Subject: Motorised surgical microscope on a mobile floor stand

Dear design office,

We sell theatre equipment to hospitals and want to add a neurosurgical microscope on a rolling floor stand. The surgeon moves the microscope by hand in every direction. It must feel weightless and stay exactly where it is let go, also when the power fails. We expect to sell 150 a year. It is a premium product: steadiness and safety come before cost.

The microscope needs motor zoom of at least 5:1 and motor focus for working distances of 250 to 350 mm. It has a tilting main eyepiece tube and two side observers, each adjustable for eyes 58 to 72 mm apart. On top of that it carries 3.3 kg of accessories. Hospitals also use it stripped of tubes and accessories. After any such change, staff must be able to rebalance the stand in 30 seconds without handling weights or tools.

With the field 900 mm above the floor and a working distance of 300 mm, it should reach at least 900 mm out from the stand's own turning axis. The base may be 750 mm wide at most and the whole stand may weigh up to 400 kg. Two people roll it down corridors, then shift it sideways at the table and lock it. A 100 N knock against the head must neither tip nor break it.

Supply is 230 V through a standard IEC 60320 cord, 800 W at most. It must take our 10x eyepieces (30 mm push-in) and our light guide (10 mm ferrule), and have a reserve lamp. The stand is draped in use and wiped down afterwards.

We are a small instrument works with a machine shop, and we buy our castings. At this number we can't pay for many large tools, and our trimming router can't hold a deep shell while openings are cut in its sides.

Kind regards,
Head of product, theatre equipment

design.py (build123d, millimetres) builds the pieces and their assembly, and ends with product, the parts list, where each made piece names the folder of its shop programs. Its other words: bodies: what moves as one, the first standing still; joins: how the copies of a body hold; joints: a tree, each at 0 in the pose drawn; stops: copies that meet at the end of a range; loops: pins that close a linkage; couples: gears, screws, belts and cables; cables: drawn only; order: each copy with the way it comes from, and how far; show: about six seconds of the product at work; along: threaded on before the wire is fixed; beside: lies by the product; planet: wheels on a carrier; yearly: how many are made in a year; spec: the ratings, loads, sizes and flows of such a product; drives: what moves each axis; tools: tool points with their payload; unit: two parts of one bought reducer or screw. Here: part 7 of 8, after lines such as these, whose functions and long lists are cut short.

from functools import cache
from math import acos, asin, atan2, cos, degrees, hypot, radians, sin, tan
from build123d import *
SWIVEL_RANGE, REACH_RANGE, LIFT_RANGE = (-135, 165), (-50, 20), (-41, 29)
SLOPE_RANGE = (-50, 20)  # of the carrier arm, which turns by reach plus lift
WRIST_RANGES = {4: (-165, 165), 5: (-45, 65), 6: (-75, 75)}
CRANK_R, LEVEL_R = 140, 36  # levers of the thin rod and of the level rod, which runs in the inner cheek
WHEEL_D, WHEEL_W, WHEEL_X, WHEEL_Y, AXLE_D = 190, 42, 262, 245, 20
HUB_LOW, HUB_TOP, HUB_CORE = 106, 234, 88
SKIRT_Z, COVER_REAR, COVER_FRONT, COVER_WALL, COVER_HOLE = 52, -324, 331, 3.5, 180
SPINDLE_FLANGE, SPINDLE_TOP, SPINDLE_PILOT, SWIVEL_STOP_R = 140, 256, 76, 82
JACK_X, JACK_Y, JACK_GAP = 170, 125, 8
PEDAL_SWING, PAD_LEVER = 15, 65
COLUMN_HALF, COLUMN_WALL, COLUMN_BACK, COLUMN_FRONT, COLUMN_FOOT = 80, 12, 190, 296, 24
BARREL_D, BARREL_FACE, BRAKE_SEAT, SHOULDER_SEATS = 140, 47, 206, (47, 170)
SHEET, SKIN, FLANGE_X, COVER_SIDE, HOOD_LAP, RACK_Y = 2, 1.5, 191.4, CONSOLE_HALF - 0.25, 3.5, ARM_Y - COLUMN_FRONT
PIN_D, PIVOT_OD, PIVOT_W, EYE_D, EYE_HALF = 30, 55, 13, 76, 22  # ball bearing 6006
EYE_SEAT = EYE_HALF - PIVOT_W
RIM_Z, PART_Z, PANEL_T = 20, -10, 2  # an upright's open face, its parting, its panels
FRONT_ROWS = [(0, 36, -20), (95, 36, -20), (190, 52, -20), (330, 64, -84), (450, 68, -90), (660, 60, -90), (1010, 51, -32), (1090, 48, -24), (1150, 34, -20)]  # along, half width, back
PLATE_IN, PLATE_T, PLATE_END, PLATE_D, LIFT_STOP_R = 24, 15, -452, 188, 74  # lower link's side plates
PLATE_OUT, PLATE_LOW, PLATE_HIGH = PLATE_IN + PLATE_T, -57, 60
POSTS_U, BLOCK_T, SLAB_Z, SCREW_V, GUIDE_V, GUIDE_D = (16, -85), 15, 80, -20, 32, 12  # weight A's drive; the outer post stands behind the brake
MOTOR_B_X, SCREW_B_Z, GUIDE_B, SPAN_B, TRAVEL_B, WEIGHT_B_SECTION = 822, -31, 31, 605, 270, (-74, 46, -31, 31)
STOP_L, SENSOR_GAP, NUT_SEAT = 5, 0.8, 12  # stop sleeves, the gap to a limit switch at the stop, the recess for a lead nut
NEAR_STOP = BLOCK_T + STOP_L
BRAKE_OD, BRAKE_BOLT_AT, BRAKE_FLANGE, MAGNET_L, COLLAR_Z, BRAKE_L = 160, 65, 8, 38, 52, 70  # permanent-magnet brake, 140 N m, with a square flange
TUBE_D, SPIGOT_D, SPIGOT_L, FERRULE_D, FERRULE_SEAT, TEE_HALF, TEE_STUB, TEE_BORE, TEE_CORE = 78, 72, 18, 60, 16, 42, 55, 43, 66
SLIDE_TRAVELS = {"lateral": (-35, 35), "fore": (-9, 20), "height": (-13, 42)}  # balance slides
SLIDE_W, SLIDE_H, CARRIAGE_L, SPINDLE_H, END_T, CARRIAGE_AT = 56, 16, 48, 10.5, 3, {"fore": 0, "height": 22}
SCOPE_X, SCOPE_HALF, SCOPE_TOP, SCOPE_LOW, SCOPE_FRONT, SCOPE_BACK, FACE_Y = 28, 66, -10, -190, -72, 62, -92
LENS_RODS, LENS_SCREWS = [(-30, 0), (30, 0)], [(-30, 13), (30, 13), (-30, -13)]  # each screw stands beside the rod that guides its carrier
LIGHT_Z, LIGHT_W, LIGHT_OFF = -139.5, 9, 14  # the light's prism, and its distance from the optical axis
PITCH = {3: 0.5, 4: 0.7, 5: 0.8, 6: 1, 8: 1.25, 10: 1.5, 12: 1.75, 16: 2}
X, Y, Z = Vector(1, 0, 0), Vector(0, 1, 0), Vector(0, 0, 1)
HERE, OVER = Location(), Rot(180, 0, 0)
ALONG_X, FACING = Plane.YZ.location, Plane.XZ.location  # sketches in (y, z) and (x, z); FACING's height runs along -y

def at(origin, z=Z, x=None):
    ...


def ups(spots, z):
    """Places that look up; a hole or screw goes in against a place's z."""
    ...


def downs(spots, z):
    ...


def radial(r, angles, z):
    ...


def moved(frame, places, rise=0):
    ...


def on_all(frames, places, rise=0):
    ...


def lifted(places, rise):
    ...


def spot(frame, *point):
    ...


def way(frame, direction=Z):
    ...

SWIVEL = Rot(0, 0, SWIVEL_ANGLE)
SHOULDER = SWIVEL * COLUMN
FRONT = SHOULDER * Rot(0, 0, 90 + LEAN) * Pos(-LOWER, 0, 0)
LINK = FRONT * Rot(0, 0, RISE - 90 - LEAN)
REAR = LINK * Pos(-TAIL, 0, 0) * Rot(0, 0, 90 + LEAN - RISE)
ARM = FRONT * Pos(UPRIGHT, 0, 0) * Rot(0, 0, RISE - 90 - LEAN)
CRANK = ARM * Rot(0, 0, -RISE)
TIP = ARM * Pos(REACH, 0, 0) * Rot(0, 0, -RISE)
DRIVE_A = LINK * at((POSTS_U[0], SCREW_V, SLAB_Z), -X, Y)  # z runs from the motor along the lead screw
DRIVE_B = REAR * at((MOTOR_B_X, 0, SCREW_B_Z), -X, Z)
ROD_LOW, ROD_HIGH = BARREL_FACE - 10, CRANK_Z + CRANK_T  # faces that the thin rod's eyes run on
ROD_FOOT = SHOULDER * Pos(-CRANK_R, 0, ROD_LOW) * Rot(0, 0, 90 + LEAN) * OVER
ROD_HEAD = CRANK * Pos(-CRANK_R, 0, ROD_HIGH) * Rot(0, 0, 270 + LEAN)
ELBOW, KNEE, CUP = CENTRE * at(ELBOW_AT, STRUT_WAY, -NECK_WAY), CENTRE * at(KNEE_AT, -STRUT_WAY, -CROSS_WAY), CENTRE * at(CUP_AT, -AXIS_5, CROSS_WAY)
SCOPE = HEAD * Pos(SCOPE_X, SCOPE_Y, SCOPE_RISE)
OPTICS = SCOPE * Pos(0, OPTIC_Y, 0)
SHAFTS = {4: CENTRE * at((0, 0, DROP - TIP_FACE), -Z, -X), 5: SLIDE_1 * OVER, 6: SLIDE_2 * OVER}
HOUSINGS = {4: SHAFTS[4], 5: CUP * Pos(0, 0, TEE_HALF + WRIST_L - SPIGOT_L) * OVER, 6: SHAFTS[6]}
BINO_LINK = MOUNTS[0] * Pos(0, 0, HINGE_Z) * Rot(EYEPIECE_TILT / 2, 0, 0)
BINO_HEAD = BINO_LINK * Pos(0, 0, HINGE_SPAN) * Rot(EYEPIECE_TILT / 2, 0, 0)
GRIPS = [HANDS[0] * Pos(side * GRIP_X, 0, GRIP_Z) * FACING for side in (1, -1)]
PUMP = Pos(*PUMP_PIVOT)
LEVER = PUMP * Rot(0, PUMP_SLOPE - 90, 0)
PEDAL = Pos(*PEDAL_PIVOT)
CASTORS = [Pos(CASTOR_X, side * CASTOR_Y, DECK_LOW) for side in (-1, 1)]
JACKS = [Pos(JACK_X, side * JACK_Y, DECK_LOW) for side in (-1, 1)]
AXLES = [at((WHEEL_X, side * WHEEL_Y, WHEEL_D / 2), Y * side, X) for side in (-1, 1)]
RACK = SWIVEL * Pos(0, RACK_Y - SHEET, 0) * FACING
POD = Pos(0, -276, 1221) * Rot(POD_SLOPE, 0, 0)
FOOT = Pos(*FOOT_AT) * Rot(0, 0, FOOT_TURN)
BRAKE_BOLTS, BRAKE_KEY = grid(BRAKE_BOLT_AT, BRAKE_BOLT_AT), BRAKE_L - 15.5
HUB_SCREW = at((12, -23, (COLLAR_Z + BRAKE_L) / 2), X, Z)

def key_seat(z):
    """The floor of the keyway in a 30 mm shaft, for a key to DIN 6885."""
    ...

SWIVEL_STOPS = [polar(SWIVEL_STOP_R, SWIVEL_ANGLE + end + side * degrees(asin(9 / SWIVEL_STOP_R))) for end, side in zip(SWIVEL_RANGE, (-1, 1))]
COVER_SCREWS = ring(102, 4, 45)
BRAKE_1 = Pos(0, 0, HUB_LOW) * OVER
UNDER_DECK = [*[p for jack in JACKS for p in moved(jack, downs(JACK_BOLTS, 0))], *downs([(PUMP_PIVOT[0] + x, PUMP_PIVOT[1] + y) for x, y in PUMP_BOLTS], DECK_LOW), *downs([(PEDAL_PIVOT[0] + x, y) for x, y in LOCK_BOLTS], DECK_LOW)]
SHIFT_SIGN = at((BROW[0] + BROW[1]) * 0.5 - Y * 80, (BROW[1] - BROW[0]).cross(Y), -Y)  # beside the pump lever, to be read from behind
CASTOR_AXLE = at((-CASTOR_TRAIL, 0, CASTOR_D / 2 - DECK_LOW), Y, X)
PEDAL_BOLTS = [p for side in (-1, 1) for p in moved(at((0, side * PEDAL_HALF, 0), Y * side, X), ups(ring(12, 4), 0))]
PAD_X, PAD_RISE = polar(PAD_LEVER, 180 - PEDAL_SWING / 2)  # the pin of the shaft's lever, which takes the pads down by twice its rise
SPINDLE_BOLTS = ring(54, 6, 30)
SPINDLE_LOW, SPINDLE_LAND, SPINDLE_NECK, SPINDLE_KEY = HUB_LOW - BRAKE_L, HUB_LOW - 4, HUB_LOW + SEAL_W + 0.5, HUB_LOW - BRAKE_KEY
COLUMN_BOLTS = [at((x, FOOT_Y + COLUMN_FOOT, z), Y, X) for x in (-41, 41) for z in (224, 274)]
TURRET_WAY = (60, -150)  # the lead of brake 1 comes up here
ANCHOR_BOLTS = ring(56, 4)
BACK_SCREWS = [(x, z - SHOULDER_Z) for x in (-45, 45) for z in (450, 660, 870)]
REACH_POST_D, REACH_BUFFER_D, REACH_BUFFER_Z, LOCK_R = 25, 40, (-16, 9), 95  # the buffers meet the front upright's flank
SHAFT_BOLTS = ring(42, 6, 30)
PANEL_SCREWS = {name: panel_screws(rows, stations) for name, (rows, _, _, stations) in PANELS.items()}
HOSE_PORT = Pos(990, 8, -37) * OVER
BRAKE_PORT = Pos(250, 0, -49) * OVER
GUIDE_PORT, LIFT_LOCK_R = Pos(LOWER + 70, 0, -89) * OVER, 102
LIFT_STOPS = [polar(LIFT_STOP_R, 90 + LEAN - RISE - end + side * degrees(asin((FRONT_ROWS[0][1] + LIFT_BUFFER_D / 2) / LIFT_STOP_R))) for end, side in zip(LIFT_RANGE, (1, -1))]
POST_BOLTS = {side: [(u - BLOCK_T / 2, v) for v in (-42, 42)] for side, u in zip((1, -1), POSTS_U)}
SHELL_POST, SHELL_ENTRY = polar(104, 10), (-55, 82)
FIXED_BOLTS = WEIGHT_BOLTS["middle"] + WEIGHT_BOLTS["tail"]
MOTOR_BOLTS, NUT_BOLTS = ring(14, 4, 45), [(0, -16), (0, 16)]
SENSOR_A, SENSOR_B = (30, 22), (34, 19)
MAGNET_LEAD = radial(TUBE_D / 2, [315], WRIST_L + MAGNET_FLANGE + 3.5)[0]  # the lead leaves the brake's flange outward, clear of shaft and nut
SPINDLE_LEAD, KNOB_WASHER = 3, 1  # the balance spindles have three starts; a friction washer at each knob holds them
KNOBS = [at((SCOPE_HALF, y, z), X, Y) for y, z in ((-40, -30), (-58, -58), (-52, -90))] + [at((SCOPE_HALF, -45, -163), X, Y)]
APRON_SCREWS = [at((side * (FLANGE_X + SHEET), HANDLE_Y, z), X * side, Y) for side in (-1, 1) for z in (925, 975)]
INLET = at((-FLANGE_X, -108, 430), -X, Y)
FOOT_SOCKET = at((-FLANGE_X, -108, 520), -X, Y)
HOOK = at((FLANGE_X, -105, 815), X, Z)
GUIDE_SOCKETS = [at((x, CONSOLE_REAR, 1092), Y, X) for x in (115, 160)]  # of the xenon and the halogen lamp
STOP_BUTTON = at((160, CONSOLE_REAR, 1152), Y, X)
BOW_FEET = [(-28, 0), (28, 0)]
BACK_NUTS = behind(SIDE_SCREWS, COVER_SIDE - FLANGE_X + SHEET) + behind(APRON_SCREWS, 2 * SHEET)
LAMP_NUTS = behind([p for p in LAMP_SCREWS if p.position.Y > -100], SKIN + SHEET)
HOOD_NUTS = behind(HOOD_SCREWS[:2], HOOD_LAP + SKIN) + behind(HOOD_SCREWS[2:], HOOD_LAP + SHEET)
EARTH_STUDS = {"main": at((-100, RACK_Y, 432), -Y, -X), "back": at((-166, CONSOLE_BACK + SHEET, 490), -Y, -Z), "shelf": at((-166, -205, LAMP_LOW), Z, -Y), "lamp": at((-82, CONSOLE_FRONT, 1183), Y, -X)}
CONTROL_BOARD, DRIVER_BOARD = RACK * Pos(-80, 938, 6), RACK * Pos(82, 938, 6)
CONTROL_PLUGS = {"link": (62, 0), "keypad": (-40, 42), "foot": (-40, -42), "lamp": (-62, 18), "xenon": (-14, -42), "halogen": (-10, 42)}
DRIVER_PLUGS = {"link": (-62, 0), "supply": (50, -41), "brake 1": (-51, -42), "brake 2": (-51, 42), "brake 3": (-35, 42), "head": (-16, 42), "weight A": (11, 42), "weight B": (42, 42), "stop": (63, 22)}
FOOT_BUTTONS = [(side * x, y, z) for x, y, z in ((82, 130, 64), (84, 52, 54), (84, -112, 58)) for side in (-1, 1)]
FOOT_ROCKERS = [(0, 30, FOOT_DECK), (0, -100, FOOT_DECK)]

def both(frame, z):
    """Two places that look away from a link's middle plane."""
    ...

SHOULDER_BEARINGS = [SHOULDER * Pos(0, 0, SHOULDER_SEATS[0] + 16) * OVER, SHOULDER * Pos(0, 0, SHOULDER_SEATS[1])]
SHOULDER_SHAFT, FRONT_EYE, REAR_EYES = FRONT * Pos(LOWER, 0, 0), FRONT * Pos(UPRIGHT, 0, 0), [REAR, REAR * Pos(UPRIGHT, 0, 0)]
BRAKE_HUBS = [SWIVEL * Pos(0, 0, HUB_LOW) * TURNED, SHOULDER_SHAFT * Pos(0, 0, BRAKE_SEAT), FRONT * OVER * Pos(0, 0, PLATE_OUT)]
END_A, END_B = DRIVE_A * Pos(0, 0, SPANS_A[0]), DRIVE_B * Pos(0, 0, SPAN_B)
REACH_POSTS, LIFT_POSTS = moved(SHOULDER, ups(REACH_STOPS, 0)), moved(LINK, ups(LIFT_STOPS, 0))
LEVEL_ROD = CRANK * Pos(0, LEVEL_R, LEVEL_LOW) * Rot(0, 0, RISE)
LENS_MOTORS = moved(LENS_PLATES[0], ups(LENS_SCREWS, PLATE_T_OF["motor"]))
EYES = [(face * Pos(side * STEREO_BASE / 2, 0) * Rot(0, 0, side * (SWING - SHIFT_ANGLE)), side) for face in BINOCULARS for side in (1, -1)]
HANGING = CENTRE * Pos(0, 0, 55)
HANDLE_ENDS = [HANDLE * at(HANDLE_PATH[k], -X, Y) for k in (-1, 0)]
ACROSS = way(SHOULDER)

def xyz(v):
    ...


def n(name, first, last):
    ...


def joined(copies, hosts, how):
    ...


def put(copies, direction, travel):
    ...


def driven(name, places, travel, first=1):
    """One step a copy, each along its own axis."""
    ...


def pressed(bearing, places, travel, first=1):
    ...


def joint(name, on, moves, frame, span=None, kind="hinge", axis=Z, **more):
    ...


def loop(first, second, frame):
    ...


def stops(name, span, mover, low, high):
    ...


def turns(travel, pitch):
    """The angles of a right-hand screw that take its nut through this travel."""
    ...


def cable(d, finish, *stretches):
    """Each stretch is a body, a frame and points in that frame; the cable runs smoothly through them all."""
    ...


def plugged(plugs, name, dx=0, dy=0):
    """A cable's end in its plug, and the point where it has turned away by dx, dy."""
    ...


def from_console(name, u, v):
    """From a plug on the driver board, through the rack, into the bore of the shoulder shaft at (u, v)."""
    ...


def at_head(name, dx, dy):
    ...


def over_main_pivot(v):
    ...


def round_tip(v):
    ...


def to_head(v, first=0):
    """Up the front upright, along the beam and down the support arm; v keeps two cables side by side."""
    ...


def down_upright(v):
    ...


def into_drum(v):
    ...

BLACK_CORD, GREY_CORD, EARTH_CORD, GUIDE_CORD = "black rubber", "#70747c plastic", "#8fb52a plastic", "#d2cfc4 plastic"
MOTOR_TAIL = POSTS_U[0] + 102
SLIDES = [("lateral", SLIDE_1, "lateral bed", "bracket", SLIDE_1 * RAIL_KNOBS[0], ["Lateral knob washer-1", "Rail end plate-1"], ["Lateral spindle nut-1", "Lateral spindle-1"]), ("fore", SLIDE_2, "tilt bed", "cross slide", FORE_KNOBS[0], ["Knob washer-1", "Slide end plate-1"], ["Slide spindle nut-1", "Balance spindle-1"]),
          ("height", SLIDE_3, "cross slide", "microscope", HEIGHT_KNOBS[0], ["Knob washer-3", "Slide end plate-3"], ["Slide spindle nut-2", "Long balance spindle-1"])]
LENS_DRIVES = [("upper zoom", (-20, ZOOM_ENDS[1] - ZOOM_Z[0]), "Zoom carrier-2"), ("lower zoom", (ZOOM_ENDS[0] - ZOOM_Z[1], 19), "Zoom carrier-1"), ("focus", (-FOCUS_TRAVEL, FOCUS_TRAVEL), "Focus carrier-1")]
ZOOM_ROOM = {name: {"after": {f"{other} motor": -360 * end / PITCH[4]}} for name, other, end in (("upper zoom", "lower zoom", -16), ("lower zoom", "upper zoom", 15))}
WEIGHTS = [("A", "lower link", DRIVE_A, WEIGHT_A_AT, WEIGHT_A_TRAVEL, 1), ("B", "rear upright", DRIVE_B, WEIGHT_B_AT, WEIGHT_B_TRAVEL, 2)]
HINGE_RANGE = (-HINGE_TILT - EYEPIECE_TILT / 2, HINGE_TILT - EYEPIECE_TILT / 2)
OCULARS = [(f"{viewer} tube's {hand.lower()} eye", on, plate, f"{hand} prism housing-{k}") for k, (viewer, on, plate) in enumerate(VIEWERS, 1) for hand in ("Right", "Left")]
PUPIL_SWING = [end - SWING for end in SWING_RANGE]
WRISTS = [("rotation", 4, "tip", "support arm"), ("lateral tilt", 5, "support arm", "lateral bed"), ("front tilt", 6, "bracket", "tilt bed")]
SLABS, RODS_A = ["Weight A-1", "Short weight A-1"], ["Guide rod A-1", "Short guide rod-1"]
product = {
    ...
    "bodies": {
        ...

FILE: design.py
        "bracket": [
            "Bracket-1", "Balance rail block-1", *n("Rail block screw", 1, 4), "Lateral spindle nut-1", "Wrist housing-3", *n("Wrist stop pin", 5, 6), *n("Wrist bearing outer ring", 5, 6), "Wrist brake-3", *n("Wrist brake screw", 9, 12),
            *n("Eye screw", 1, 2), "Wrist cap-1", "Wrist cap liner-1", "Wrist cap plug-1", *n("Spigot screw", 5, 8),
        ],
        "lateral spindle": ["Lateral spindle-1", *n("Lateral balance knob", 1, 2), *n("Lateral knob washer", 1, 2)],
        "tilt bed": [
            "Wrist shaft-3", "Wrist pin-3", *n("Wrist bearing inner ring", 5, 6), "Wrist armature-3", "Wrist spacer-3", "Tab washer-3", "Wrist nut-3", "Slide bed-1", *n("Slide bed screw", 1, 4), "Gib-1",
            *n("Slide end plate", 1, 2), *n("Slide end screw", 1, 4), *n("Gib screw", 1, 3),
        ],
        "cross slide": ["Slide carriage-1", "Slide spindle nut-1", "Long slide bed-1", *n("Slide bed screw", 5, 8), "Long gib-1", *n("Slide end plate", 3, 4), *n("Slide end screw", 5, 8), *n("Gib screw", 4, 6)],
        "fore spindle": ["Balance spindle-1", *n("Balance knob", 1, 2), *n("Knob washer", 1, 2)],
        "microscope": [
            "Microscope body-1", "Slide carriage-2", "Slide spindle nut-2", *n("Carriage screw", 1, 4), "Cable liner-7", "Head board-1", *n("Head board screw", 1, 4), "Illuminator-1", *n("Illuminator screw", 1, 2),
            *n("Lens rod", 1, 2), *n("Focus stop", 1, 2), "Middle plate-1", *n("Zoom entry lens", 1, 2), "Motor plate-1", *n("Zoom exit lens", 1, 2), "Beam splitter-1", *n("Lens motor", 1, 3),
            *[f"{side} {piece}-1" for side in ("Right", "Left") for piece in ("port lens", "port prism", "relay lens")], *n("Main tube objective", 1, 2), "Board hatch-1", *n("Standoff", 9, 12), *n("Hatch screw", 1, 4),
            *n("Lens rod screw", 1, 4), "Objective cell-1", "Objective lens-1", *n("Knob encoder", 1, 4), "Right side tube-1", "Right tube prism-1", "Left side tube-1", "Left tube prism-1",
            *n("Pupil splitter", 1, 2), *n("Port screw", 1, 2), "Binocular base-1", *n("Inner mirror", 1, 2), "Tilt gear-1", *n("Tilt gear screw", 1, 2), *n("Hinge bush", 1, 2), "Mount screw-1",
            *n("Straight binocular base", 1, 2), *n("Tube lens", 1, 4), *n("Socket screw", 1, 2), "Right grip rod-1", "Left grip rod-1", *n("Grip clamp", 1, 2), *n("Grip clamp jaw", 1, 2),
            *n("Grip bow", 1, 2), *n("Clamp lever", 1, 2), *n("Clamp knob", 1, 2), *n("Bow washer", 1, 2), *n("Bow screw", 1, 2), *n("Grip", 1, 2), *n("Grip pin", 1, 4), *n("Grip keypad", 1, 2), *n("Grip rocker", 1, 6),
            *n("Grip set screw", 1, 2), "Microscope face-1", *n("Face screw", 1, 2),
        ],
        "focus carrier": ["Focus carrier-1", "Focus lens-1"],
        "lower zoom carrier": ["Zoom carrier-1", *n("Lower zoom lens", 1, 2)],
        "upper zoom carrier": ["Zoom carrier-2", *n("Upper zoom lens", 1, 2)],
        "upper zoom screw": ["Lens screw-1"],
        "lower zoom screw": ["Lens screw-2"],
        "focus screw": ["Lens screw-3"],
        "knob 1": ["Knob encoder shaft-1", "Small knob-1"],
        "knob 2": ["Knob encoder shaft-2", "Small knob-2"],
        "knob 3": ["Knob encoder shaft-3", "Small knob-3"],
        "knob 4": ["Knob encoder shaft-4", "Focus knob-1"],
        "height spindle": ["Long balance spindle-1", "Long balance knob-1", "Balance collar-1", *n("Knob washer", 3, 4)],
        "main link": ["Binocular body-1", *n("Main tube lens", 1, 2), *n("Lens plug", 1, 2), *n("Outer mirror", 1, 4), *n("Hinge plug", 1, 4), *n("Friction screw", 1, 4)],
        "main head": ["Binocular head-1", *n("Inner mirror", 3, 4), "Tilt gear-2", *n("Tilt gear screw", 3, 4), *n("Hinge bush", 3, 4)],
        **{name: [housing, *n("Prism lid screw", 2 * k - 1, 2 * k), *[f"{piece}-{k}" for piece in ("Rhomboid prism", "Prism lid", "Eyepiece", "Eye lens", "Eyepiece set screw", "Friction washer", "Swing screw")]]
           for k, (name, _, _, housing) in enumerate(OCULARS, 1)},
    },
    "joins": [
        *joined(n("Axle", 1, 2), ["Chassis-1"], "press"), *joined(n("Swivel stop pin", 1, 2), ["Chassis-1"], "glue"), ["Shift plate-1", "Base cover-1", "glue"], *joined(n("Swivel bearing cup", 1, 2), ["Chassis-1"], "press"),
        ["Swivel pin-1", "Spindle-1", "press"], ["Key-1", "Spindle-1", "press"], *joined(n("Clinch nut", 1, 6), ["Console back-1"], "press"), ["Earth stud-1", "Console back-1", "press"],
        *joined(n("Handle insert", 1, 2), ["Handle-1"], "weld"), ["Mains inlet-1", "Console back-1", "snap"], *joined(n("Shoulder bearing outer ring", 1, 2), ["Column-1"], "press"),
        ["Spindle seal-1", "Chassis-1", "press"], *joined([*n("Flanged brake rotor", 1, 2), "Lift brake rotor-1"], ["Spindle-1", "Shoulder shaft-1", "Brake pin-1"], "clamp"),
        *joined(n("Reach buffer", 1, 2), n("Reach stop", 1, 2), "press"),
        *joined(n("Lift buffer", 1, 2), n("Lift stop", 1, 2), "press"), ["Slope stop pin-1", "Inner cheek-1", "press"], ["Slope buffer-1", "Slope stop pin-1", "press"],
        *joined(n("Column dowel", 1, 2), ["Turret-1"], "press"), ["Light guide plug-1", "Light guide socket-1", "press"],
        *joined(n("Clinch nut", 7, 10), ["Lamp housing back-1"], "press"), *joined(n("Hood nut", 1, 2), ["Lamp housing back-1"], "press"), ["Pivot bearing outer ring-1", "Front upright-1", "press"],
        ["Pivot bearing outer ring-2", "Front upright-1", "press"], *joined(n("Cable liner", 1, 2), ["Front upright-1"], "press"), ["Light guide liner-1", "Front upright-1", "press"],
        ["Boss cap-1", "Front upright-1", "glue"], ["Cross pin-1", "Front upright-1", "press"], ["Pivot bearing outer ring-3", "Inner link plate-1", "press"],
        ["Pivot bearing inner ring-3", "Brake pin-1", "press"], ["Pivot bearing outer ring-4", "Outer link plate-1", "press"], ["Pivot bearing inner ring-4", "Brake pin-1", "press"],
        ["Key-2", "Brake pin-1", "press"], *joined(n("Pivot bearing outer ring", 5, 6), ["Rear upright-1"], "press"), *joined(n("Pivot bearing outer ring", 7, 8), ["Rear upright-1"], "press"),
        ["Cable liner-3", "Rear upright-1", "press"], *joined(n("Guide rod B", 1, 2), ["Motor block-1"], "press"), *joined(n("Stop sleeve", 1, 2), n("Guide rod B", 1, 2), "press"),
        *joined(n("Guide bush", 1, 4), ["Weight B-1"], "press"), *joined(n("Stop sleeve", 3, 4), n("Guide rod B", 1, 2), "press"), ["Screw bearing outer ring-1", "End block-1", "press"],
        *joined(RODS_A, n("Rod post", 1, 2), "press"),
        *joined(n("Stop sleeve", 5, 6), RODS_A, "press"), *joined(n("Guide bush", 5, 8), SLABS, "press"),
        *joined(n("Stop sleeve", 7, 8), RODS_A, "press"), ["Screw bearing outer ring-2", "End plate-1", "press"],
        ["Key-3", "Shoulder shaft-1", "press"], ["Pivot bearing outer ring-9", "Tip housing-1", "press"], ["Pivot bearing outer ring-10", "Tip housing-1", "press"],
        ["Level pin-1", "Tip housing-1", "press"], *joined(n("Level needle bearing", 1, 2), ["Level rod-1"], "press"), *joined(n("Cable liner", 4, 5), ["Outer cheek-1"], "press"),
        *joined(n("Crank bearing outer ring", 1, 2), ["Crank-1"], "press"), ["Level pin-2", "Crank-1", "press"], *joined(n("Rod eye", 1, 2), ["Thin rod-1"], "weld"),
        *joined(n("Rod bush", 1, 2), n("Rod eye", 1, 2), "press"), ["Rod cap ring-1", "Rod cap-1", "press"], ["Rod cap ring-1", "Rod eye-1", "press"], ["Rod cap ring-2", "Rod cap-2", "press"],
        ["Rod cap ring-2", "Rod eye-2", "press"], *joined(n("Cap ring", 1, 6), [*n("Pin washer", 1, 3), "Arm pin-1", "Main pin-1", "Arm pin-2"], "press"),
        *joined(n("Pivot cap", 1, 6), n("Cap ring", 1, 6), "press"), ["Wrist pin-1", "Wrist shaft-1", "press"], *joined(n("Wrist stop pin", 1, 2), ["Wrist housing-1"], "press"),
        *joined(n("Wrist bearing outer ring", 1, 2), ["Wrist housing-1"], "press"), *joined(n("Wrist bearing inner ring", 1, 2), ["Wrist shaft-1"], "press"), ["Ferrule-1", "Neck-1", "glue"],
        ["Tee-1", "Ferrule-1", "glue"], ["Ferrule-2", "Tee-2", "glue"], ["Tee-3", "Ferrule-2", "glue"], *joined(n("Ferrule pin", 1, 8), n("Ferrule", 1, 2), "press"),
        *[pair for host in ("Tee cap", "Tee") for pair in joined(n("Tee cap ring", 1, 3), n(host, 1, 3), "press")],
        ["Cable liner-6", "Neck-1", "press"], ["Tee grommet-1", "Tee-2", "press"], *joined(n("Tee plug", 1, 2), ["Tee-1", "Tee-3"], "press"),
        ["Wrist pin-2", "Wrist shaft-2", "press"], *joined(n("Wrist stop pin", 3, 4), ["Wrist housing-2"], "press"), *joined(n("Wrist bearing outer ring", 3, 4), ["Wrist housing-2"], "press"),
        *joined(n("Wrist bearing inner ring", 3, 4), ["Wrist shaft-2"], "press"), ["Lateral spindle nut-1", "Bracket-1", "press"],

        *joined(n("Lateral balance knob", 1, 2), ["Lateral spindle-1"], "glue"), ["Wrist pin-3", "Wrist shaft-3", "press"], *joined(n("Wrist stop pin", 5, 6), ["Wrist housing-3"], "press"),
        *joined(n("Wrist bearing outer ring", 5, 6), ["Wrist housing-3"], "press"), *joined(n("Wrist bearing inner ring", 5, 6), ["Wrist shaft-3"], "press"),
        *joined(n("Gib screw", 1, 6), ["Slide bed-1", "Long slide bed-1"], "glue"), *joined(n("Balance knob", 1, 2), ["Balance spindle-1"], "glue"), *joined(["Wrist cap liner-1", "Wrist cap plug-1"], ["Wrist cap-1"], "press"),
        ["Cable liner-7", "Microscope body-1", "press"], ["Focus lens-1", "Focus carrier-1", "glue"], *joined(n("Lens rod", 1, 2), ["Middle plate-1"], "glue"),
        *joined(n("Zoom entry lens", 1, 2), ["Middle plate-1"], "glue"), *joined(n("Lower zoom lens", 1, 2), ["Zoom carrier-1"], "glue"),
        *joined(n("Upper zoom lens", 1, 2), ["Zoom carrier-2"], "glue"), *joined(n("Lens rod", 1, 2), ["Motor plate-1"], "glue"), *joined(n("Zoom exit lens", 1, 2), ["Motor plate-1"], "glue"),
        *joined(["Beam splitter-1", "Right port prism-1", "Left port prism-1"], ["Motor plate-1"], "glue"), *joined(["Right port lens-1", "Left port lens-1"], ["Beam splitter-1"], "glue"),
        *joined(["Right relay lens-1", "Left relay lens-1"], ["Right side tube-1", "Left side tube-1"], "glue"), *joined(n("Main tube objective", 1, 2), ["Binocular base-1"], "glue"),
        *joined(n("Standoff", 9, 12), ["Board hatch-1"], "press"),
        *joined(n("Swing screw", 1, 6), [eye[3] for eye in OCULARS], "glue"), *joined(["Keeper screw-6", "Keeper screw-3"], ["Lead screw A-1", "Lead screw B-1"], "glue"),  # thread locker
        ["Objective cell-1", "Microscope body-1", "glue"], ["Objective lens-1", "Objective cell-1", "glue"],
        *joined(n("Small knob", 1, 3), n("Knob encoder shaft", 1, 3), "glue"), ["Focus knob-1", "Knob encoder shaft-4", "glue"], *joined(n("Focus stop", 1, 2), ["Lens rod-1"], "press"),
        ["Long balance knob-1", "Long balance spindle-1", "glue"], ["Balance collar-1", "Long balance spindle-1", "glue"],
        *joined(n("Slide spindle nut", 1, 2), n("Slide carriage", 1, 2), "press"), *joined(n("Lateral knob washer", 1, 2), n("Lateral balance knob", 1, 2), "glue"),
        *joined(n("Knob washer", 1, 4), [*n("Balance knob", 1, 2), "Long balance knob-1", "Balance collar-1"], "glue"), ["Right tube prism-1", "Right side tube-1", "glue"],
        ["Left tube prism-1", "Left side tube-1", "glue"], *joined(n("Pupil splitter", 1, 2), ["Right side tube-1", "Left side tube-1"], "glue"),
        *joined(n("Inner mirror", 1, 4), ["Binocular base-1", "Binocular head-1"], "glue"), *joined(n("Hinge bush", 1, 4), ["Binocular base-1", "Binocular head-1"], "press"),
        *joined(n("Main tube lens", 1, 2) + n("Outer mirror", 1, 4), ["Binocular body-1"], "glue"), *joined(n("Hinge plug", 1, 4) + n("Lens plug", 1, 2), ["Binocular body-1"], "press"),
        *joined(n("Tube lens", 1, 4), n("Straight binocular base", 1, 2), "glue"), *joined(n("Rhomboid prism", 1, 6), [eye[3] for eye in OCULARS], "glue"),
        *[join for half in ("Grip clamp", "Grip clamp jaw") for held in (["Right grip rod-1", "Left grip rod-1"], n("Grip bow", 1, 2)) for join in joined(n(half, 1, 2), held, "clamp")],
        *[pair for host in ("Grip bow", "Grip") for pair in joined(n("Grip pin", 1, 4), n(host, 1, 2), "press")], ["Grip keypad-1", "Grip-1", "glue"],
        ["Grip keypad-2", "Grip-2", "glue"], *joined(n("Standoff", 1, 8), ["Rack-1"], "press"), *joined(n("Clinch nut", 11, 16), ["Rack-1"], "press"), ["Earth stud-2", "Rack-1", "press"],
        ["Earth stud-3", "Rack-1", "press"], ["Large grommet-1", "Rack-1", "snap"], *joined(n("Small grommet", 1, 2), ["Rack-1"], "snap"), ["Shelf grommet-1", "Rack-1", "snap"],
        *joined(n("Hood nut", 3, 4), ["Lamp housing-1"], "press"), ["Earth stud-4", "Lamp housing-1", "press"], ["Keypad-1", "Hood-1", "glue"], ["Mains plug-1", "Mains inlet-1", "press"],
        *joined(n("Foot button", 1, 6), ["Foot panel housing-1"], "snap"), *joined(n("Foot rocker", 1, 2), ["Foot panel housing-1"], "snap"), ["Foot panel grommet-1", "Foot panel housing-1", "snap"],
        *joined(["Foot panel terminals-1", "Foot panel seal-1", *n("Foot panel sealing washer", 1, 6), *n("Foot panel sole", 1, 4)], ["Foot panel plate-1"], "glue"),
    ],
    "joints": [
        joint("swivel", "base", "turret", SWIVEL, SWIVEL_RANGE, holds_by=["Flanged brake-1", "Flanged brake rotor-1"]),
        # Reach and lift each have 70 degrees between buffers. A third buffer, in the crank, keeps their sum within SLOPE_RANGE, and so the counterweight off the turret.
        joint("reach", "turret", "front upright", SHOULDER, REACH_RANGE, holds_by=["Flanged brake-2", "Flanged brake rotor-2"]),
        joint("lift", "front upright", "lower link", LINK, LIFT_RANGE, holds_by=["Lift brake-1", "Lift brake rotor-1"], after={"reach": SLOPE_RANGE[1] - LIFT_RANGE[1]}),
        joint("rear foot", "lower link", "rear upright", REAR),
        joint("arm pivot", "front upright", "carrier arm", ARM),
        joint("crank pivot", "carrier arm", "crank", CRANK),
        joint("rod foot", "turret", "thin rod", ROD_FOOT),
        joint("level rod pivot", "crank", "level rod", LEVEL_ROD),
        joint("tip pivot", "carrier arm", "tip", TIP),
        *[joint(name, on, moves, SHAFTS[axis], WRIST_RANGES[axis], holds_by=[f"Wrist brake-{axis - 3}", f"Wrist armature-{axis - 3}"]) for name, axis, on, moves in WRISTS],
        *[joint(f"{name} balance", on, moves, frame, SLIDE_TRAVELS[name], "slide", X) for name, frame, on, moves, *_ in SLIDES],
        *[joint(f"{name} knob", on, f"{name} spindle", knob, turns(SLIDE_TRAVELS[name], SPINDLE_LEAD), holds_by=hold) for name, _, on, _, knob, hold, _ in SLIDES],
        *[joint(f"weight {k}", on, f"weight {k}", frame, [end - now for end in travel], "slide") for k, on, frame, now, travel, _ in WEIGHTS],
        *[joint(f"screw {k}", on, f"screw {k}", frame) for k, on, frame, *_ in WEIGHTS],
        *[joint(name, "microscope", f"{name} carrier", OPTICS, travel, "slide") for name, travel, _ in LENS_DRIVES],
        *[joint(f"{name} motor", "microscope", f"{name} screw", frame, turns(travel, PITCH[4]), **ZOOM_ROOM.get(name, {})) for (name, travel, _), frame in zip(LENS_DRIVES, LENS_MOTORS)],
        joint("main tube tilt", "microscope", "main link", BINO_LINK, HINGE_RANGE, axis=X, holds_by=["Friction screw-1", "Hinge bush-1"], after={"front tilt": -20}),  # folded right back, the eyepieces need the head tipped away from the bracket
        joint("main head tilt", "main link", "main head", BINO_HEAD, HINGE_RANGE, axis=X, holds_by=["Friction screw-3", "Hinge bush-3"]),
        *[joint(name, on, name, eye, PUPIL_SWING, axis=Z * side, holds_by=[f"Friction washer-{k}", plate]) for k, ((name, on, plate, _), (eye, side)) in enumerate(zip(OCULARS, EYES), 1)],
        *[joint(f"knob {k}", "microscope", f"knob {k}", SCOPE * frame, holds_by=[f"Knob encoder-{k}", f"Knob encoder shaft-{k}"]) for k, frame in enumerate(KNOBS, 1)],
        *[joint(f"{side} wheel", "base", f"{side} wheel", frame) for side, frame in zip(("front", "rear"), AXLES)],
        *[joint(f"{side} castor", "base", f"{side} castor", frame) for side, frame in zip(("front", "rear"), CASTORS)],
        *[joint(f"{side} castor wheels", f"{side} castor", f"{side} castor wheels", frame * CASTOR_AXLE) for side, frame in zip(("front", "rear"), CASTORS)],
        *[joint(f"{side} jack", "base", f"{side} jack", JACKS[k], (0, JACK_GAP), "slide", -Z, holds_by=[f"Jack cylinder-{k + 1}", f"Jack castor-{k + 1}"]) for k, side in enumerate(("front", "rear"))],  # down to the floor; the rest of the stroke lifts the stand
        joint("pump", "base", "pump lever", PUMP, (0, 25), axis=-Y, holds_by=["Pump-1", "Pump rocker-1"]),
        joint("pedal", "base", "pedal", PEDAL, (0, PEDAL_SWING), axis=-Y, holds_by=["Floor lock-1", "Floor lock shaft-1"]),
        joint("lock pads", "base", "lock pads", PEDAL * Pos(PAD_X, 0, 0), kind="slide", axis=-Z),
    ],
    "loops": [
        loop("rear upright", "carrier arm", REAR_EYES[1]), loop("thin rod", "crank", ROD_HEAD), loop("level rod", "tip", TIP * Pos(0, LEVEL_R, 0)),
        {**loop("lock pads", "pedal", PEDAL * FACING * Pos(PAD_X, PAD_RISE, 0)), "type": "slot", "along": xyz(X)},
    ],
    "stops": [
        *stops("swivel", SWIVEL_RANGE, "Swivel pin-1", *n("Swivel stop pin", 1, 2)),
        *stops("reach", REACH_RANGE, "Front upright-1", *n("Reach buffer", 1, 2)),
        *stops("lift", LIFT_RANGE, "Front upright-1", *n("Lift buffer", 1, 2)),
        *[s for k, (name, axis, *_) in enumerate(WRISTS) for s in stops(name, WRIST_RANGES[axis], f"Wrist pin-{k + 1}", *n("Wrist stop pin", 2 * k + 1, 2 * k + 2)[::-1 if axis == 4 else 1])],
        *stops("lateral balance", SLIDE_TRAVELS["lateral"], "Balance rail block-1", *n("Rail end plate", 1, 2)[::-1]),
        *[s for k, name in enumerate(CARRIAGE_AT, 1) for s in stops(f"{name} balance", SLIDE_TRAVELS[name], f"Slide carriage-{k}", *n("Slide end plate", 2 * k - 1, 2 * k)[::-1])],
        *stops("focus", LENS_DRIVES[2][1], "Focus carrier-1", *n("Focus stop", 1, 2)),
        {"joint": "upper zoom", "at": LENS_DRIVES[0][1][1], "between": ["Zoom carrier-2", "Motor plate-1"]}, {"joint": "lower zoom", "at": LENS_DRIVES[1][1][0], "between": ["Zoom carrier-1", "Middle plate-1"]},
        *[s for k, _, _, now, travel, copy in WEIGHTS for s in stops(f"weight {k}", [end - now for end in travel], f"Weight {k}-1", f"Stop sleeve-{9 - 4 * copy}", f"Stop sleeve-{11 - 4 * copy}")],
        *stops("main tube tilt", HINGE_RANGE, "Binocular body-1", *["Binocular base-1"] * 2),
        *[s for k, (name, _, plate, _) in enumerate(OCULARS, 1) for s in stops(name, PUPIL_SWING, f"Swing screw-{k}", plate, plate)],
    ],
    "couples": [
        *[{"follows": f"{name} balance", "drive": f"{name} knob", "ratio": -SPINDLE_LEAD / 360, "between": pair} for name, *_, pair in SLIDES],
        {"follows": "main head tilt", "drive": "main tube tilt", "ratio": 1, "between": ["Tilt gear-2", "Tilt gear-1"], "planet": True},
        *[{"follows": name, "drive": f"{name} motor", "ratio": -PITCH[4] / 360, "between": [carrier, f"Lens screw-{k}"]} for k, (name, _, carrier) in enumerate(LENS_DRIVES, 1)],
        *[{"follows": f"screw {k}", "drive": f"weight {k}", "ratio": -90, "between": [f"Lead screw {k}-1", f"Lead nut {k}-1"], "unit": True} for k, *_ in WEIGHTS],
    ],
    "drives": [
        *[{"joint": f"weight {k}", "by": [f"Weight motor-{copy}", f"Weight motor shaft-{copy}"], "rated": 400, "peak": 700, "speed": 13} for k, *_, copy in WEIGHTS],
        *[{"joint": f"{name} motor", "by": [f"Lens motor-{k}", f"Lens screw-{k}"], "rated": 0.03, "peak": 0.06, "speed": 1560} for k, (name, *_) in enumerate(LENS_DRIVES, 1)],
    ],
    "tools": [{"on": "Objective cell-1", "at": xyz(spot(OPTICS, 0, 0, SCOPE_LOW)), "payload_kg": 3.3}],  # accessories, besides the 10.9 kg of the microscope with the two side tubes that it carries
    "beside": ["Foot panel housing-1", "Foot panel plate-1", "Foot panel grommet-1", "Foot panel terminals-1", *n("Foot panel screw", 1, 6), "Foot panel seal-1", *n("Foot panel sealing washer", 1, 6), *n("Foot panel sole", 1, 4), *n("Foot button", 1, 6), *n("Foot rocker", 1, 2)],
    # Rails: mains 230 V, 800 VA, through inlet, switch, fuses and filter to the isolating transformer
    # The 230 V winding feeds the xenon supply (300 W) and the 24 V 14.6 A supply, the 12 V 8.3 A winding the halogen lamp. Each board makes its own 5 V from 24 V.
    # Earth runs from the inlet to a stud on the rack, and from the rack to studs on the console's back and the lamp housing; the castings are screwed to the rack.
    # Driver board, 24 V 14.6 A in, every lead from it fused: a switch for each of the brakes of axes 1 to 3 (2.1 A each, own leads), one for the wrist brakes (3 x 0.75 A,
    # head harness), a bridge for each weight motor (1.6 A rated, 3 A peak; its lead also brings back the encoder and both limit switches).
    # The brakes close without current. Their 8.6 A rail comes through a relay whose coil is wired through the stop button and, by the head harness, through either grip's
    # brake button; the controller's switches are the second channel. The stop button's other contact drops the relay of the 6.5 A rail of both weight motors and the head board.
    # Control board: keypad and foot panel on 5 V; the fan on 24 V, and the relays of both lamps through one changeover contact, so that only one lamp can burn; the serial line to the driver board and on to the head.
    # The lamp door's switch lies in series with the coil of the xenon supply's mains relay: an open door cuts lamp and igniter without the controller, which only reads it.
    # When the halogen lamp stands in, the light guide is plugged over by hand on the lamp housing's back
    # Head board, 24 V by the head harness: three bridges for zoom and focus (0.15 A each) with their encoders; inputs for the four knobs and both grips.
    "cables": [
        cable(8, GREY_CORD, ("turret", SWIVEL, (-239, -108, 442), (-262, -108, 434), (-276, -108, 390), (-280, -108, 300), (-304, -108, 254)), ("base", HERE, (-412, -60, 238), (-475, -60, 222), (-562, -55, 170), (-665, 0, 70), (-720, 70, 8), (-770, 95, 4))),  # mains cord
        cable(6, GREY_CORD, ("turret", SWIVEL, (-235, -108, 520), (-258, -108, 516), (-286, -108, 490), (-319, -108, 425), (-366, -108, 342), (-405, -90, 265)),
              ("base", HERE, (-455, 40, 150), (-470, 108, 22), (-534, 116, 3), (-630, 131, 3), (-692, 81, 3), (-696, 8, 3), (-608, -36, 3), (-528, 4, 3), (-510, 58, 3), (-569, 88, 5), (-650, 70, 22), (-648, 6, 14), (-594, -139, 3), (-497, -289, 3), (-348, -352, 3),
               (-237, -426, 3), (-78, -625, 3), (20, -728, 6)), ("base", FOOT, (-146, -120, 15), (-124, -120, 16), (-104, -120, 16), (-80, -119, 15), (-56, -104, 10), (-50, -84, 9))),  # foot panel
        *[cable(2, BLACK_CORD, ("base", FOOT, (-50, -78 + 7 * k, 14), (-50, -78 + 7 * k, 19), ((x - 50) / 2, (y - 60) / 2, 19), (x, y, 9), (x, y, z - 18))) for k, (x, y, z) in enumerate(FOOT_BUTTONS + FOOT_ROCKERS)],  # its switches
        cable(6, BLACK_CORD, ("turret", SWIVEL, (208, -100, 591), (220, -100, 642), (234, -98, 741), (224, -88, 812), (204, -105, 828), (226, -122, 812), (258, -116, 755), (280, -112, 646), (312, -108, 620), (320, -104, 685), (293, -98, 757), (240, -86, 812),
                              (202, -100, 818), (222, -126, 834), (265, -120, 842), (278, -108, 824), (250, -100, 802), (222, -92, 780))),  # earthing lead, coiled on its hook
        cable(6, "#4a4c50 plastic", ("turret", SWIVEL, (-197, -92, 1005), (-262, -74, 1026), (-296, -70, 1008), (-316, -70, 962), (-331, -70, 902), (-318, -70, 868), (-284, -72, 860), (-195, -92, 868))),  # video patch lead
        cable(6, BLACK_CORD, ("turret", SWIVEL, (-171, -108, 430), (-160, -130, 434), (-162, -165, 446)), ("turret", RACK, (-162, 447, -4), (-162, 447, 5), (-148, 452, 26), (-120, 464, 22), (-110, 485, 18))),  # inlet to filter
        cable(3, EARTH_CORD, ("turret", SWIVEL, (-171, -108, 420), (-158, -132, 424), (-156, -168, 446)), ("turret", RACK, (-156, 447, -4), (-156, 447, 4), (-146, 438, 14), (-130, 432, 6), (-114, 432, 2.1))),  # earth, from the inlet
        cable(3, EARTH_CORD, ("turret", SWIVEL * EARTH_STUDS["back"], (14, 0, 4.1), (26, 0, 8)), ("turret", SWIVEL, (-160, -120, 460), (-156, -170, 453)), ("turret", RACK, (-156, 452, -4), (-156, 452, 4), (-138, 458, 11), (-108, 460, 6), (-100, 446, 3.7))),
        cable(3, EARTH_CORD, ("turret", SWIVEL * EARTH_STUDS["lamp"], (14, 0, 3.6), (34, 0, 5)), ("turret", SWIVEL, (-165, -262, 1180), (-180, -240, 1140), (-178, -236, 1075), (-168, -232, 1057)), ("turret", SWIVEL * EARTH_STUDS["shelf"], (14, 0, 4.1))),
        cable(6, BLACK_CORD, ("turret", RACK, (-110, 565, 18), (-96, 584, 20), (-55, 572, 25), (-22, 512, 30))),  # filter to transformer
        cable(6, BLACK_CORD, ("turret", RACK, (121, 518, 30), (146, 560, 25), (136, 630, 18), (107.5, 645, 15))),  # to the 24 V supply
        cable(6, BLACK_CORD, ("turret", RACK, (122, 505, 44), (158, 560, 44), (158, 760, 44), (130, 790, 44))),  # to the xenon supply
        cable(6, BLACK_CORD, ("turret", RACK, (107.5, 680, 15), (144, 716, 15), (146, 850, 15)), ("turret", DRIVER_BOARD, *plugged(DRIVER_PLUGS, "supply", 2, -18)[::-1])),  # 24 V
        cable(7, BLACK_CORD, ("turret", RACK, (-100, 855, 48), (-122, 910, 48), (-133, 1005, 34), (-133, 1060, 28), (-112, 1092, 30), (-74, 1100, 35))),  # xenon lamp
        cable(5, BLACK_CORD, ("turret", RACK, (122, 495, 30), (168, 560, 30), (168, 975, 30), (100, 1012, 24), (70, 1017, 6), (70, 1022, -8), (80, 1045, -16), (120, 1085, -6), (130, 1092, 16))),  # halogen lamp
        cable(3, GREY_CORD, ("turret", CONTROL_BOARD, *plugged(CONTROL_PLUGS, "keypad", -2, 16)), ("turret", RACK, (-126, 1025, 23), (-126, 1065, 23), (-115, 1180, 28), (-60, 1212, 36)), ("turret", SWIVEL * POD, (-4, 50, -22), (0, 50, 0))),  # keypad
        cable(5, GREY_CORD, ("turret", SWIVEL, (-177, -108, 520), (-162, -126, 512), (-161, -165, 460)), ("turret", RACK, (-161, 453, -4), (-161, 453, 5), (-163, 462, 16), (-166, 484, 16), (-164, 850, 14)), ("turret", CONTROL_BOARD, *plugged(CONTROL_PLUGS, "foot", -6, -18)[::-1])),  # foot panel socket
        cable(4, GREY_CORD, ("turret", CONTROL_BOARD, *plugged(CONTROL_PLUGS, "link", 5)), ("turret", RACK, (1, 938, 34)), ("turret", DRIVER_BOARD, *plugged(DRIVER_PLUGS, "link", -5)[::-1])),  # between the boards
        cable(3, GREY_CORD, ("turret", CONTROL_BOARD, *plugged(CONTROL_PLUGS, "lamp", 0, 14)), ("turret", RACK, (-137, 1015, 25), (-135, 1044, 24), (-134, 1062, 23), (-116, 1084, 24), (-74, 1088, 28))),  # fan and door switch of the lamp
        cable(3, GREY_CORD, ("turret", CONTROL_BOARD, *plugged(CONTROL_PLUGS, "xenon", 2, -10)), ("turret", RACK, (-84, 870, 30), (-80, 855, 30))),  # relays of the lamps
        cable(3, GREY_CORD, ("turret", CONTROL_BOARD, *plugged(CONTROL_PLUGS, "halogen", -4, 12)), ("turret", RACK, (-124, 1020, 30), (-130, 1040, 30), (-130, 1058, 30), (-116, 1074, 18), (-70, 1060, 8), (80, 1062, 4), (108, 1074, 2), (112, 1078, 16))),
        cable(4, BLACK_CORD, ("turret", DRIVER_BOARD, *plugged(DRIVER_PLUGS, "brake 1", 8, -16)), ("turret", RACK, (124, 868, 36), (156, 846, 26), (158, 700, 8), (158, 475, 14), (146, 436, 2)), ("turret", SWIVEL, (125, -162, 425), (72, -151, 412), (*TURRET_WAY, 382), (54, -128, 345), (32, -56, 316), (8, -14, 298), (0, 0, 262)),
              ("base", HERE, (0, 0, SPINDLE_LOW), (14, 0, 20), (70, 0, 24), (94, 0, 62), (92, 0, 80), (BRAKE_OD / 2 - 1, 0, HUB_LOW - 18))),  # brake 1
        cable(4, BLACK_CORD, ("turret", DRIVER_BOARD, *plugged(DRIVER_PLUGS, "brake 2", 2, 14)), ("turret", RACK, (48, 1016, 6), (46, 1026, -14)), ("turret", SHOULDER, (114, -20, 286), (100, 14, 272), (84, 38, 244), (68, 40, BRAKE_SEAT + 18))),  # brake 2
        cable(4, BLACK_CORD, *from_console("brake 3", -5.4, -1.4), *down_upright(-3), *into_drum(-4), ("lower link", LINK, (-52, 80, -92), (-48, 78, -70), (-41, 67, -PLATE_OUT - 18))),  # brake 3
        cable(4, BLACK_CORD, *from_console("weight A", -4.4, 3.4), *down_upright(0), *into_drum(3), ("lower link", LINK, (-36, 60, -116), (20, 10, -117), (72, -42, -112), (96, -50, -80), (100, -48, -20), (102, -46, 30), (MOTOR_TAIL - 6, SCREW_V - 14, SLAB_Z - 10))),  # weight A
        cable(4, BLACK_CORD, *from_console("weight B", -1.8, -5.4), *down_upright(3), ("front upright", FRONT, (228, 50, -100)), ("rear upright", REAR, (196, -130, -140), (216, -24, -134), (300, 0, -120), (840, 10, -121), (878, 14, -110), (890, 14, -86), (892, 15, -62), (920, 22, -46), (938, 12, -27), (MOTOR_B_X + 102, 0, SCREW_B_Z))),  # weight B
        cable(2.5, BLACK_CORD, ("lower link", DRIVE_A, (*SENSOR_A, -7), (*SENSOR_A, -26), (20, 20, -72), (10, 12, -94))),  # limit switches
        cable(2.5, BLACK_CORD, ("lower link", END_A, (*SENSOR_A, 22), (40, 26, 25), (64, 44, 23.5), (79, 47, 19), (83, 47, -10)), ("lower link", DRIVE_A, (83, 47, 120), (86, 38, 96), (88, 34, 60), (88, 30, 0), (60, 24, -50), (20, 24, -82), (6, 15, -96))),
        cable(2.5, BLACK_CORD, ("rear upright", DRIVE_B, (*SENSOR_B, -7), (*SENSOR_B, -26), (26, 14, -100), (14, 8, -112), (8, 4, -102))),
        cable(2.5, BLACK_CORD, ("rear upright", END_B, (*SENSOR_B, 22), (41, 19, 32), (48, 19, 20), (48, 19, -10)), ("rear upright", DRIVE_B, (48, 19, 20), (46, 16, -20), (24, 0, -110), (8, 0, -102))),
        cable(8, "#5c5e62 plastic", *from_console("head", 4.6, 0), *to_head(4.2), ("microscope", SCOPE, (-34, 104, -196), (-30, 98, -150), (-29, 70, -140), (-29, 50, -137), (-24, 28, -112)), at_head("harness", 0, -8)),  # head harness
        cable(6, GUIDE_CORD, ("turret", SWIVEL * GUIDE_SOCKETS[0], (0, 0, 40), (0, 0, 90), (0, 0, 190), (-30, 0, 250)), ("front upright", FRONT * GUIDE_PORT, (10, 70, 75), (0, 10, 50), (0, 0, 15), (0, 0, -10), (25, 3, -44)), *to_head(-4.2, 2),
              ("microscope", SCOPE, (-6, 112, -206), (0, 116, -156), (0, 92, LIGHT_Z), (0, 70, LIGHT_Z))),  # light guide
        *[cable(6, GUIDE_CORD, ("turret", SWIVEL, (x, y, 1120), (x, y + 40, 1120)), ("turret", SWIVEL * socket, (0, 0, -60), (0, 0, -22))) for (x, y), socket in zip(((50, -206), (150, -204)), GUIDE_SOCKETS)],  # from each lamp to its socket
        cable(4, GREY_CORD, ("turret", DRIVER_BOARD, *plugged(DRIVER_PLUGS, "stop", 2, 14)), ("turret", RACK, (120, 1004, 22), (82, 1022, 16), (66, 1028, 4), (68, 1030, -10)), ("turret", SWIVEL, (100, -150, 1070), (150, -100, 1140)), ("turret", SWIVEL * STOP_BUTTON, (0, 0, -68), (0, 0, -47))),  # stop button
        cable(38, "#1d1d20 plastic", *over_main_pivot(0)),  # sleeves
        cable(38, "#1d1d20 plastic", *round_tip(0)),
        cable(5, BLACK_CORD, ("carrier arm", HANGING, (-71, -43, 490), (-110, -50, 490), (-126, -52, 478)), ("support arm", HANGING, (-92, -50, 463), (-36, -19, 451))),  # rope that limits the twist
        cable(3, BLACK_CORD, ("support arm", HANGING, (38, 16, 380), (22, 9, 386)), ("support arm", HOUSINGS[4] * MAGNET_LEAD, (20, 0, -18), (3, 0, -14))),  # brake 4, out of the head harness
        cable(3, BLACK_CORD, ("support arm", KNEE, (8, 0, 50), (16, 0, 8), (TEE_STUB, 0, 0)), ("support arm", CUP, (26, 0, 0)), ("support arm", HOUSINGS[5] * MAGNET_LEAD, (16, 0, -18), (3, 0, -14))),  # brake 5
        cable(4, BLACK_CORD, ("support arm", HANGING, (38, 22, 366), (44, 46, 345), (-40, 76, 332), (-122, 72, 306), (-146, 130, 238), (-160, 200, 150), (-156, 120, 76)), ("bracket", HOUSINGS[6] * MAGNET_LEAD, (0, 0, 40), (0, 0, 12), (0, 0, -11))),  # brake 6
        cable(4, GREY_CORD, ("microscope", GRIPS[0], (0, -16, 46), (0, -16, 26), (0, -17, 14), (-22, -60, 4)), ("microscope", SCOPE, (120, -50, -140), (84, 30, -138), (40, 90, -122), (-16, 88, -122), (-30, 66, -132), (-30, 52, -132), (-14, 30, -102)), at_head("right grip", -2, -8)),  # grips
        cable(4, GREY_CORD, ("microscope", GRIPS[1], (0, -16, 46), (0, -16, 26), (0, -17, 14), (34, -46, 10)), ("microscope", SCOPE, (-176, -92, -130), (-168, -60, -204), (-128, 0, -218), (-70, 70, -186), (-40, 88, -146), (-36, 68, -139), (-36, 52, -139), (-34, 30, -114)), at_head("left grip", -2, -8)),
        *[cable(3, GREY_CORD, ("microscope", OPTICS, (x, y, -26.5), (1.3 * x, y + 6, -26), (1.45 * x, y + 20, -29), (1.2 * x, 54 + k, -32)), at_head(f"motor {k}", 0, 4)) for k, (x, y) in enumerate(LENS_SCREWS)],  # zoom and focus motors
        *[cable(2, BLACK_CORD, ("microscope", SCOPE * knob, (0, 0, -13), (0, 0, -20 if k < 3 else -25)), ("microscope", SCOPE, (42, -19, (-34, -37, -95, -106)[k]), (41, 12, (-35, -39, -93, -97)[k])), at_head(f"knob {k}", 3, 0)) for k, knob in enumerate(KNOBS)],  # knobs
        cable(6, BLACK_CORD, ("base", HERE, (-100, -150, 118), (-40, -146, 138), (90, -130, 138), (JACK_X - 23, -JACK_Y, 130))),  # oil from the pump to the jacks
        cable(6, BLACK_CORD, ("base", HERE, (JACK_X, 23 - JACK_Y, 130), (JACK_X + 4, 0, 142), (JACK_X, JACK_Y - 23, 130))),
        *[cable(6, BLACK_CORD, ("base", HERE, (-140, -126, z), (-143, -86, z), (-146, -46, z))) for z in (102, 122)],  # to the lowering valve, and back to the tank
    ],
    "order": [
        {"put": ["Chassis-1"]}, *driven("Axle", AXLES, 60), put(["Castor stem-1", "Castor fork-1", "Castor wheels-1", *n("Castor tyre", 1, 2)], -Z, 40),
        put(["Castor stem-2", "Castor fork-2", "Castor wheels-2", *n("Castor tyre", 3, 4)], -Z, 40), put(["Jack cylinder-1", "Jack castor-1"], -Z, 120),
        put(["Jack cylinder-2", "Jack castor-2"], -Z, 120), put(["Pump-1", "Pump rocker-1"], -Z, 120), put(["Floor lock-1", "Floor lock shaft-1", "Floor lock ram-1"], -Z, 120), put(n("Floor lock pad", 1, 2), -Z, 12),
        *driven("Deck screw", lifted(UNDER_DECK, 10), 27), put(["Lock pedal-1"], -X, 100), *driven("Pedal screw", moved(PEDAL, PEDAL_BOLTS), 14),
        *driven("Swivel stop pin", ups(SWIVEL_STOPS, HUB_TOP - 19), 42), put(["Base cover-1"], Z, 220), *driven("Base cover screw", ups(COVER_SCREWS, HUB_TOP + COVER_WALL), 14), *driven("Shift plate", [SHIFT_SIGN], 20),
        *driven("Wheel", AXLES, 50), *driven("Wheel washer", lifted(AXLES, WHEEL_W - 5.8), 20), *driven("Wheel screw", lifted(AXLES, WHEEL_W - 3.8), 18),
        {"group": "pump lever", "steps": [
            {"put": ["Pump lever-1"]}, put(["Pump knob-1"], way(LEVER), 30),
        ]},
        put(["@pump lever"], way(LEVER), 160), put(["Swivel bearing cup-1", "Swivel bearing cone-1"], Z, 50),
        {"group": "turret", "steps": [
            {"put": ["Turret-1"]}, put(["Spindle-1"], -Z, 30), *driven("Spindle screw", moved(SWIVEL, downs(SPINDLE_BOLTS, 240)), 37),
            *driven("Swivel pin", moved(SWIVEL, radial(SPINDLE_FLANGE / 2 - 20, [0], 248)), 24),
        ]},
        put(["@turret"], Z, 200), put(["Swivel bearing cup-2", "Swivel bearing cone-2"], -Z, 120), put(["Spindle nut-1"], -Z, 100), put(["Spindle seal-1"], -Z, 90), *driven("Key", [SWIVEL * key_seat(SPINDLE_KEY)], 10),
        put(["Flanged brake-1", "Flanged brake rotor-1"], way(BRAKE_1), 75), *driven("Flanged brake screw", moved(BRAKE_1, ups(BRAKE_BOLTS, BRAKE_FLANGE)), 22), *driven("Hub screw", [BRAKE_HUBS[0] * HUB_SCREW], 50),
        put(n("Column dowel", 1, 2), Z, 20), put(["Column-1"], Z, 30),
        *driven("Column screw", moved(SHOULDER, COLUMN_BOLTS), 47),
        {"group": "console back", "steps": [
            {"put": ["Console back-1"]}, *driven("Clinch nut", moved(SWIVEL, BACK_NUTS), 5), *driven("Earth stud", [SWIVEL * EARTH_STUDS["back"]], -14),
            *driven("Earth terminal", [SWIVEL * EARTH_STUDS["back"] * Pos(0, 0, SHEET)], 14), *driven("Earth nut", [SWIVEL * EARTH_STUDS["back"] * Pos(0, 0, SHEET + 1.6)], 14),
            put(["Apron-1"], -way(RACK), 80), *driven("Apron screw", moved(SWIVEL, APRON_SCREWS), 8),
            *driven("Bow handle", [SWIVEL * HOOK], 10), *driven("Bow handle screw", on_all([SWIVEL * HOOK], downs(BOW_FEET, -SHEET)), 10), *driven("Mains inlet", [SWIVEL * INLET], 30),
            *driven("Foot panel socket", [SWIVEL * FOOT_SOCKET], 20), *driven("Socket nut", [SWIVEL * FOOT_SOCKET * OVER * Pos(0, 0, SHEET)], 20),
        ]},
        put(["@console back"], -way(RACK), 170), *driven("Console back screw", moved(SHOULDER, downs(BACK_SCREWS, COLUMN_BACK - SHEET)), 14), put(["Swivel lock-1"], Z, 145),
        {"group": "handle", "steps": [
            {"put": ["Handle-1"]}, *driven("Handle insert", HANDLE_ENDS, -25),
        ]},
        put(["@handle"], way(SWIVEL, -X), 30), put(["Handle screw-1"], way(SWIVEL, X), 72), put(["Short handle screw-1"], way(SWIVEL, X), 47),
        *pressed("Shoulder bearing", SHOULDER_BEARINGS[:1], 50), put(["Shoulder spacer-1"], ACROSS, 240), *pressed("Shoulder bearing", SHOULDER_BEARINGS[1:], 130, 2),
        {"group": "anchor plate", "steps": [
            {"put": ["Anchor plate-1"]}, put(n("Reach stop", 1, 2), -ACROSS, 15), *driven("Reach stop screw", REACH_POSTS, 32), put(n("Reach buffer", 1, 2), -ACROSS, 30),
        ]},
        put(["@anchor plate"], -ACROSS, 20), *driven("Anchor screw", moved(SHOULDER, downs(ANCHOR_BOLTS, ROD_LOW)), 27),
        *driven("Lock washer", [SHOULDER * Pos(0, LOCK_R, BARREL_FACE)], 10),
        *driven("Transport lock", [SHOULDER * Pos(0, LOCK_R, BARREL_FACE + 3)], 28),
        {"group": "lamp housing back", "steps": [
            {"put": ["Lamp housing back-1"]}, *driven("Clinch nut", moved(SWIVEL, LAMP_NUTS), 5, 7), *driven("Hood nut", moved(SWIVEL, HOOD_NUTS[2:]), 5),
            *driven("Light guide socket", moved(SWIVEL, GUIDE_SOCKETS), 25), put(n("Socket nut", 2, 3), ACROSS, 25), put(["Stop button-1"], -ACROSS, 50), put(["Stop button nut-1"], ACROSS, 50),
        ]},
        put(["@lamp housing back"], Z, 140), put(["Light guide plug-1"], -ACROSS, 20),
        {"group": "linkage", "steps": [
            {"put": ["Front upright-1"]}, *pressed("Pivot bearing", both(FRONT_EYE, EYE_SEAT)[:1], 40), *driven("Pivot spacer", [FRONT_EYE * OVER * Pos(0, 0, -EYE_SEAT)], 40),
            *pressed("Pivot bearing", both(FRONT_EYE, EYE_SEAT)[1:], 40, 2), *driven("Cable liner", moved(FRONT, [HOSE_PORT, BRAKE_PORT], -10), 20), put(["Front panel-1"], ACROSS, 20),
            put(["Foot end panel-1"], ACROSS, 20), *driven("Panel screw", moved(FRONT, ups(PANEL_SCREWS["front"] + PANEL_SCREWS["foot"], RIM_Z + PANEL_T)), 12), put(["Shoulder shaft-1"], ACROSS, 20),

            *driven("Shoulder screw", moved(SHOULDER_SHAFT, ups(SHAFT_BOLTS, 36)), 27), put(["Light guide liner-1"], -ACROSS, 20),
            *driven("Boss cap", [SHOULDER_SHAFT * OVER * Pos(0, 0, -FRONT_ROWS[4][2])], 20), *driven("Brake pin", [FRONT * OVER], 70), *driven("Cross pin", [FRONT * at((24, 0, 0), -X, Z)], 70),
            *driven("Thrust washer", both(FRONT, EYE_HALF), 60),
            {"group": "inner link plate", "steps": [
                {"put": ["Inner link plate-1"]}, *pressed("Pivot bearing", [both(LINK, PLATE_IN)[0]], -40, 3),
                {"group": "motor post", "steps": [
                    {"put": ["Rod post-1"]}, put(["Weight motor-1", "Weight motor shaft-1"], -way(DRIVE_A), 30), *driven("Weight motor screw", moved(DRIVE_A, ups(MOTOR_BOLTS, BLOCK_T)), 22),
                    *driven("Limit switch", [DRIVE_A * Pos(*SENSOR_A, NEAR_STOP - SENSOR_GAP)], 30), *driven("Limit switch nut", [DRIVE_A * Pos(*SENSOR_A, BLOCK_T)], 15),
                ]},
                put(["@motor post"], ACROSS, 30), *driven("Rod post screw", moved(LINK, downs(POST_BOLTS[1], PLATE_IN)), 27), *driven("Shell post", [LINK * Pos(*SHELL_POST, 0)], 20),
                *driven("Shell post screw", moved(LINK, downs([SHELL_POST], PLATE_IN)), 27), put(n("Lift stop", 1, 2), -ACROSS, 20), put(n("Lift buffer", 1, 2), -ACROSS, 50),
                *driven("Lift stop screw", moved(LINK, ups(LIFT_STOPS, PLATE_OUT)), 27), put(["Middle weight-1"], -ACROSS, 20), put(["Tail weight-1"], -ACROSS, 20),
                *driven("Fixed weight screw", moved(LINK, ups(FIXED_BOLTS, PLATE_OUT)), 32),
            ]},
            put(["@inner link plate"], ACROSS, 70),
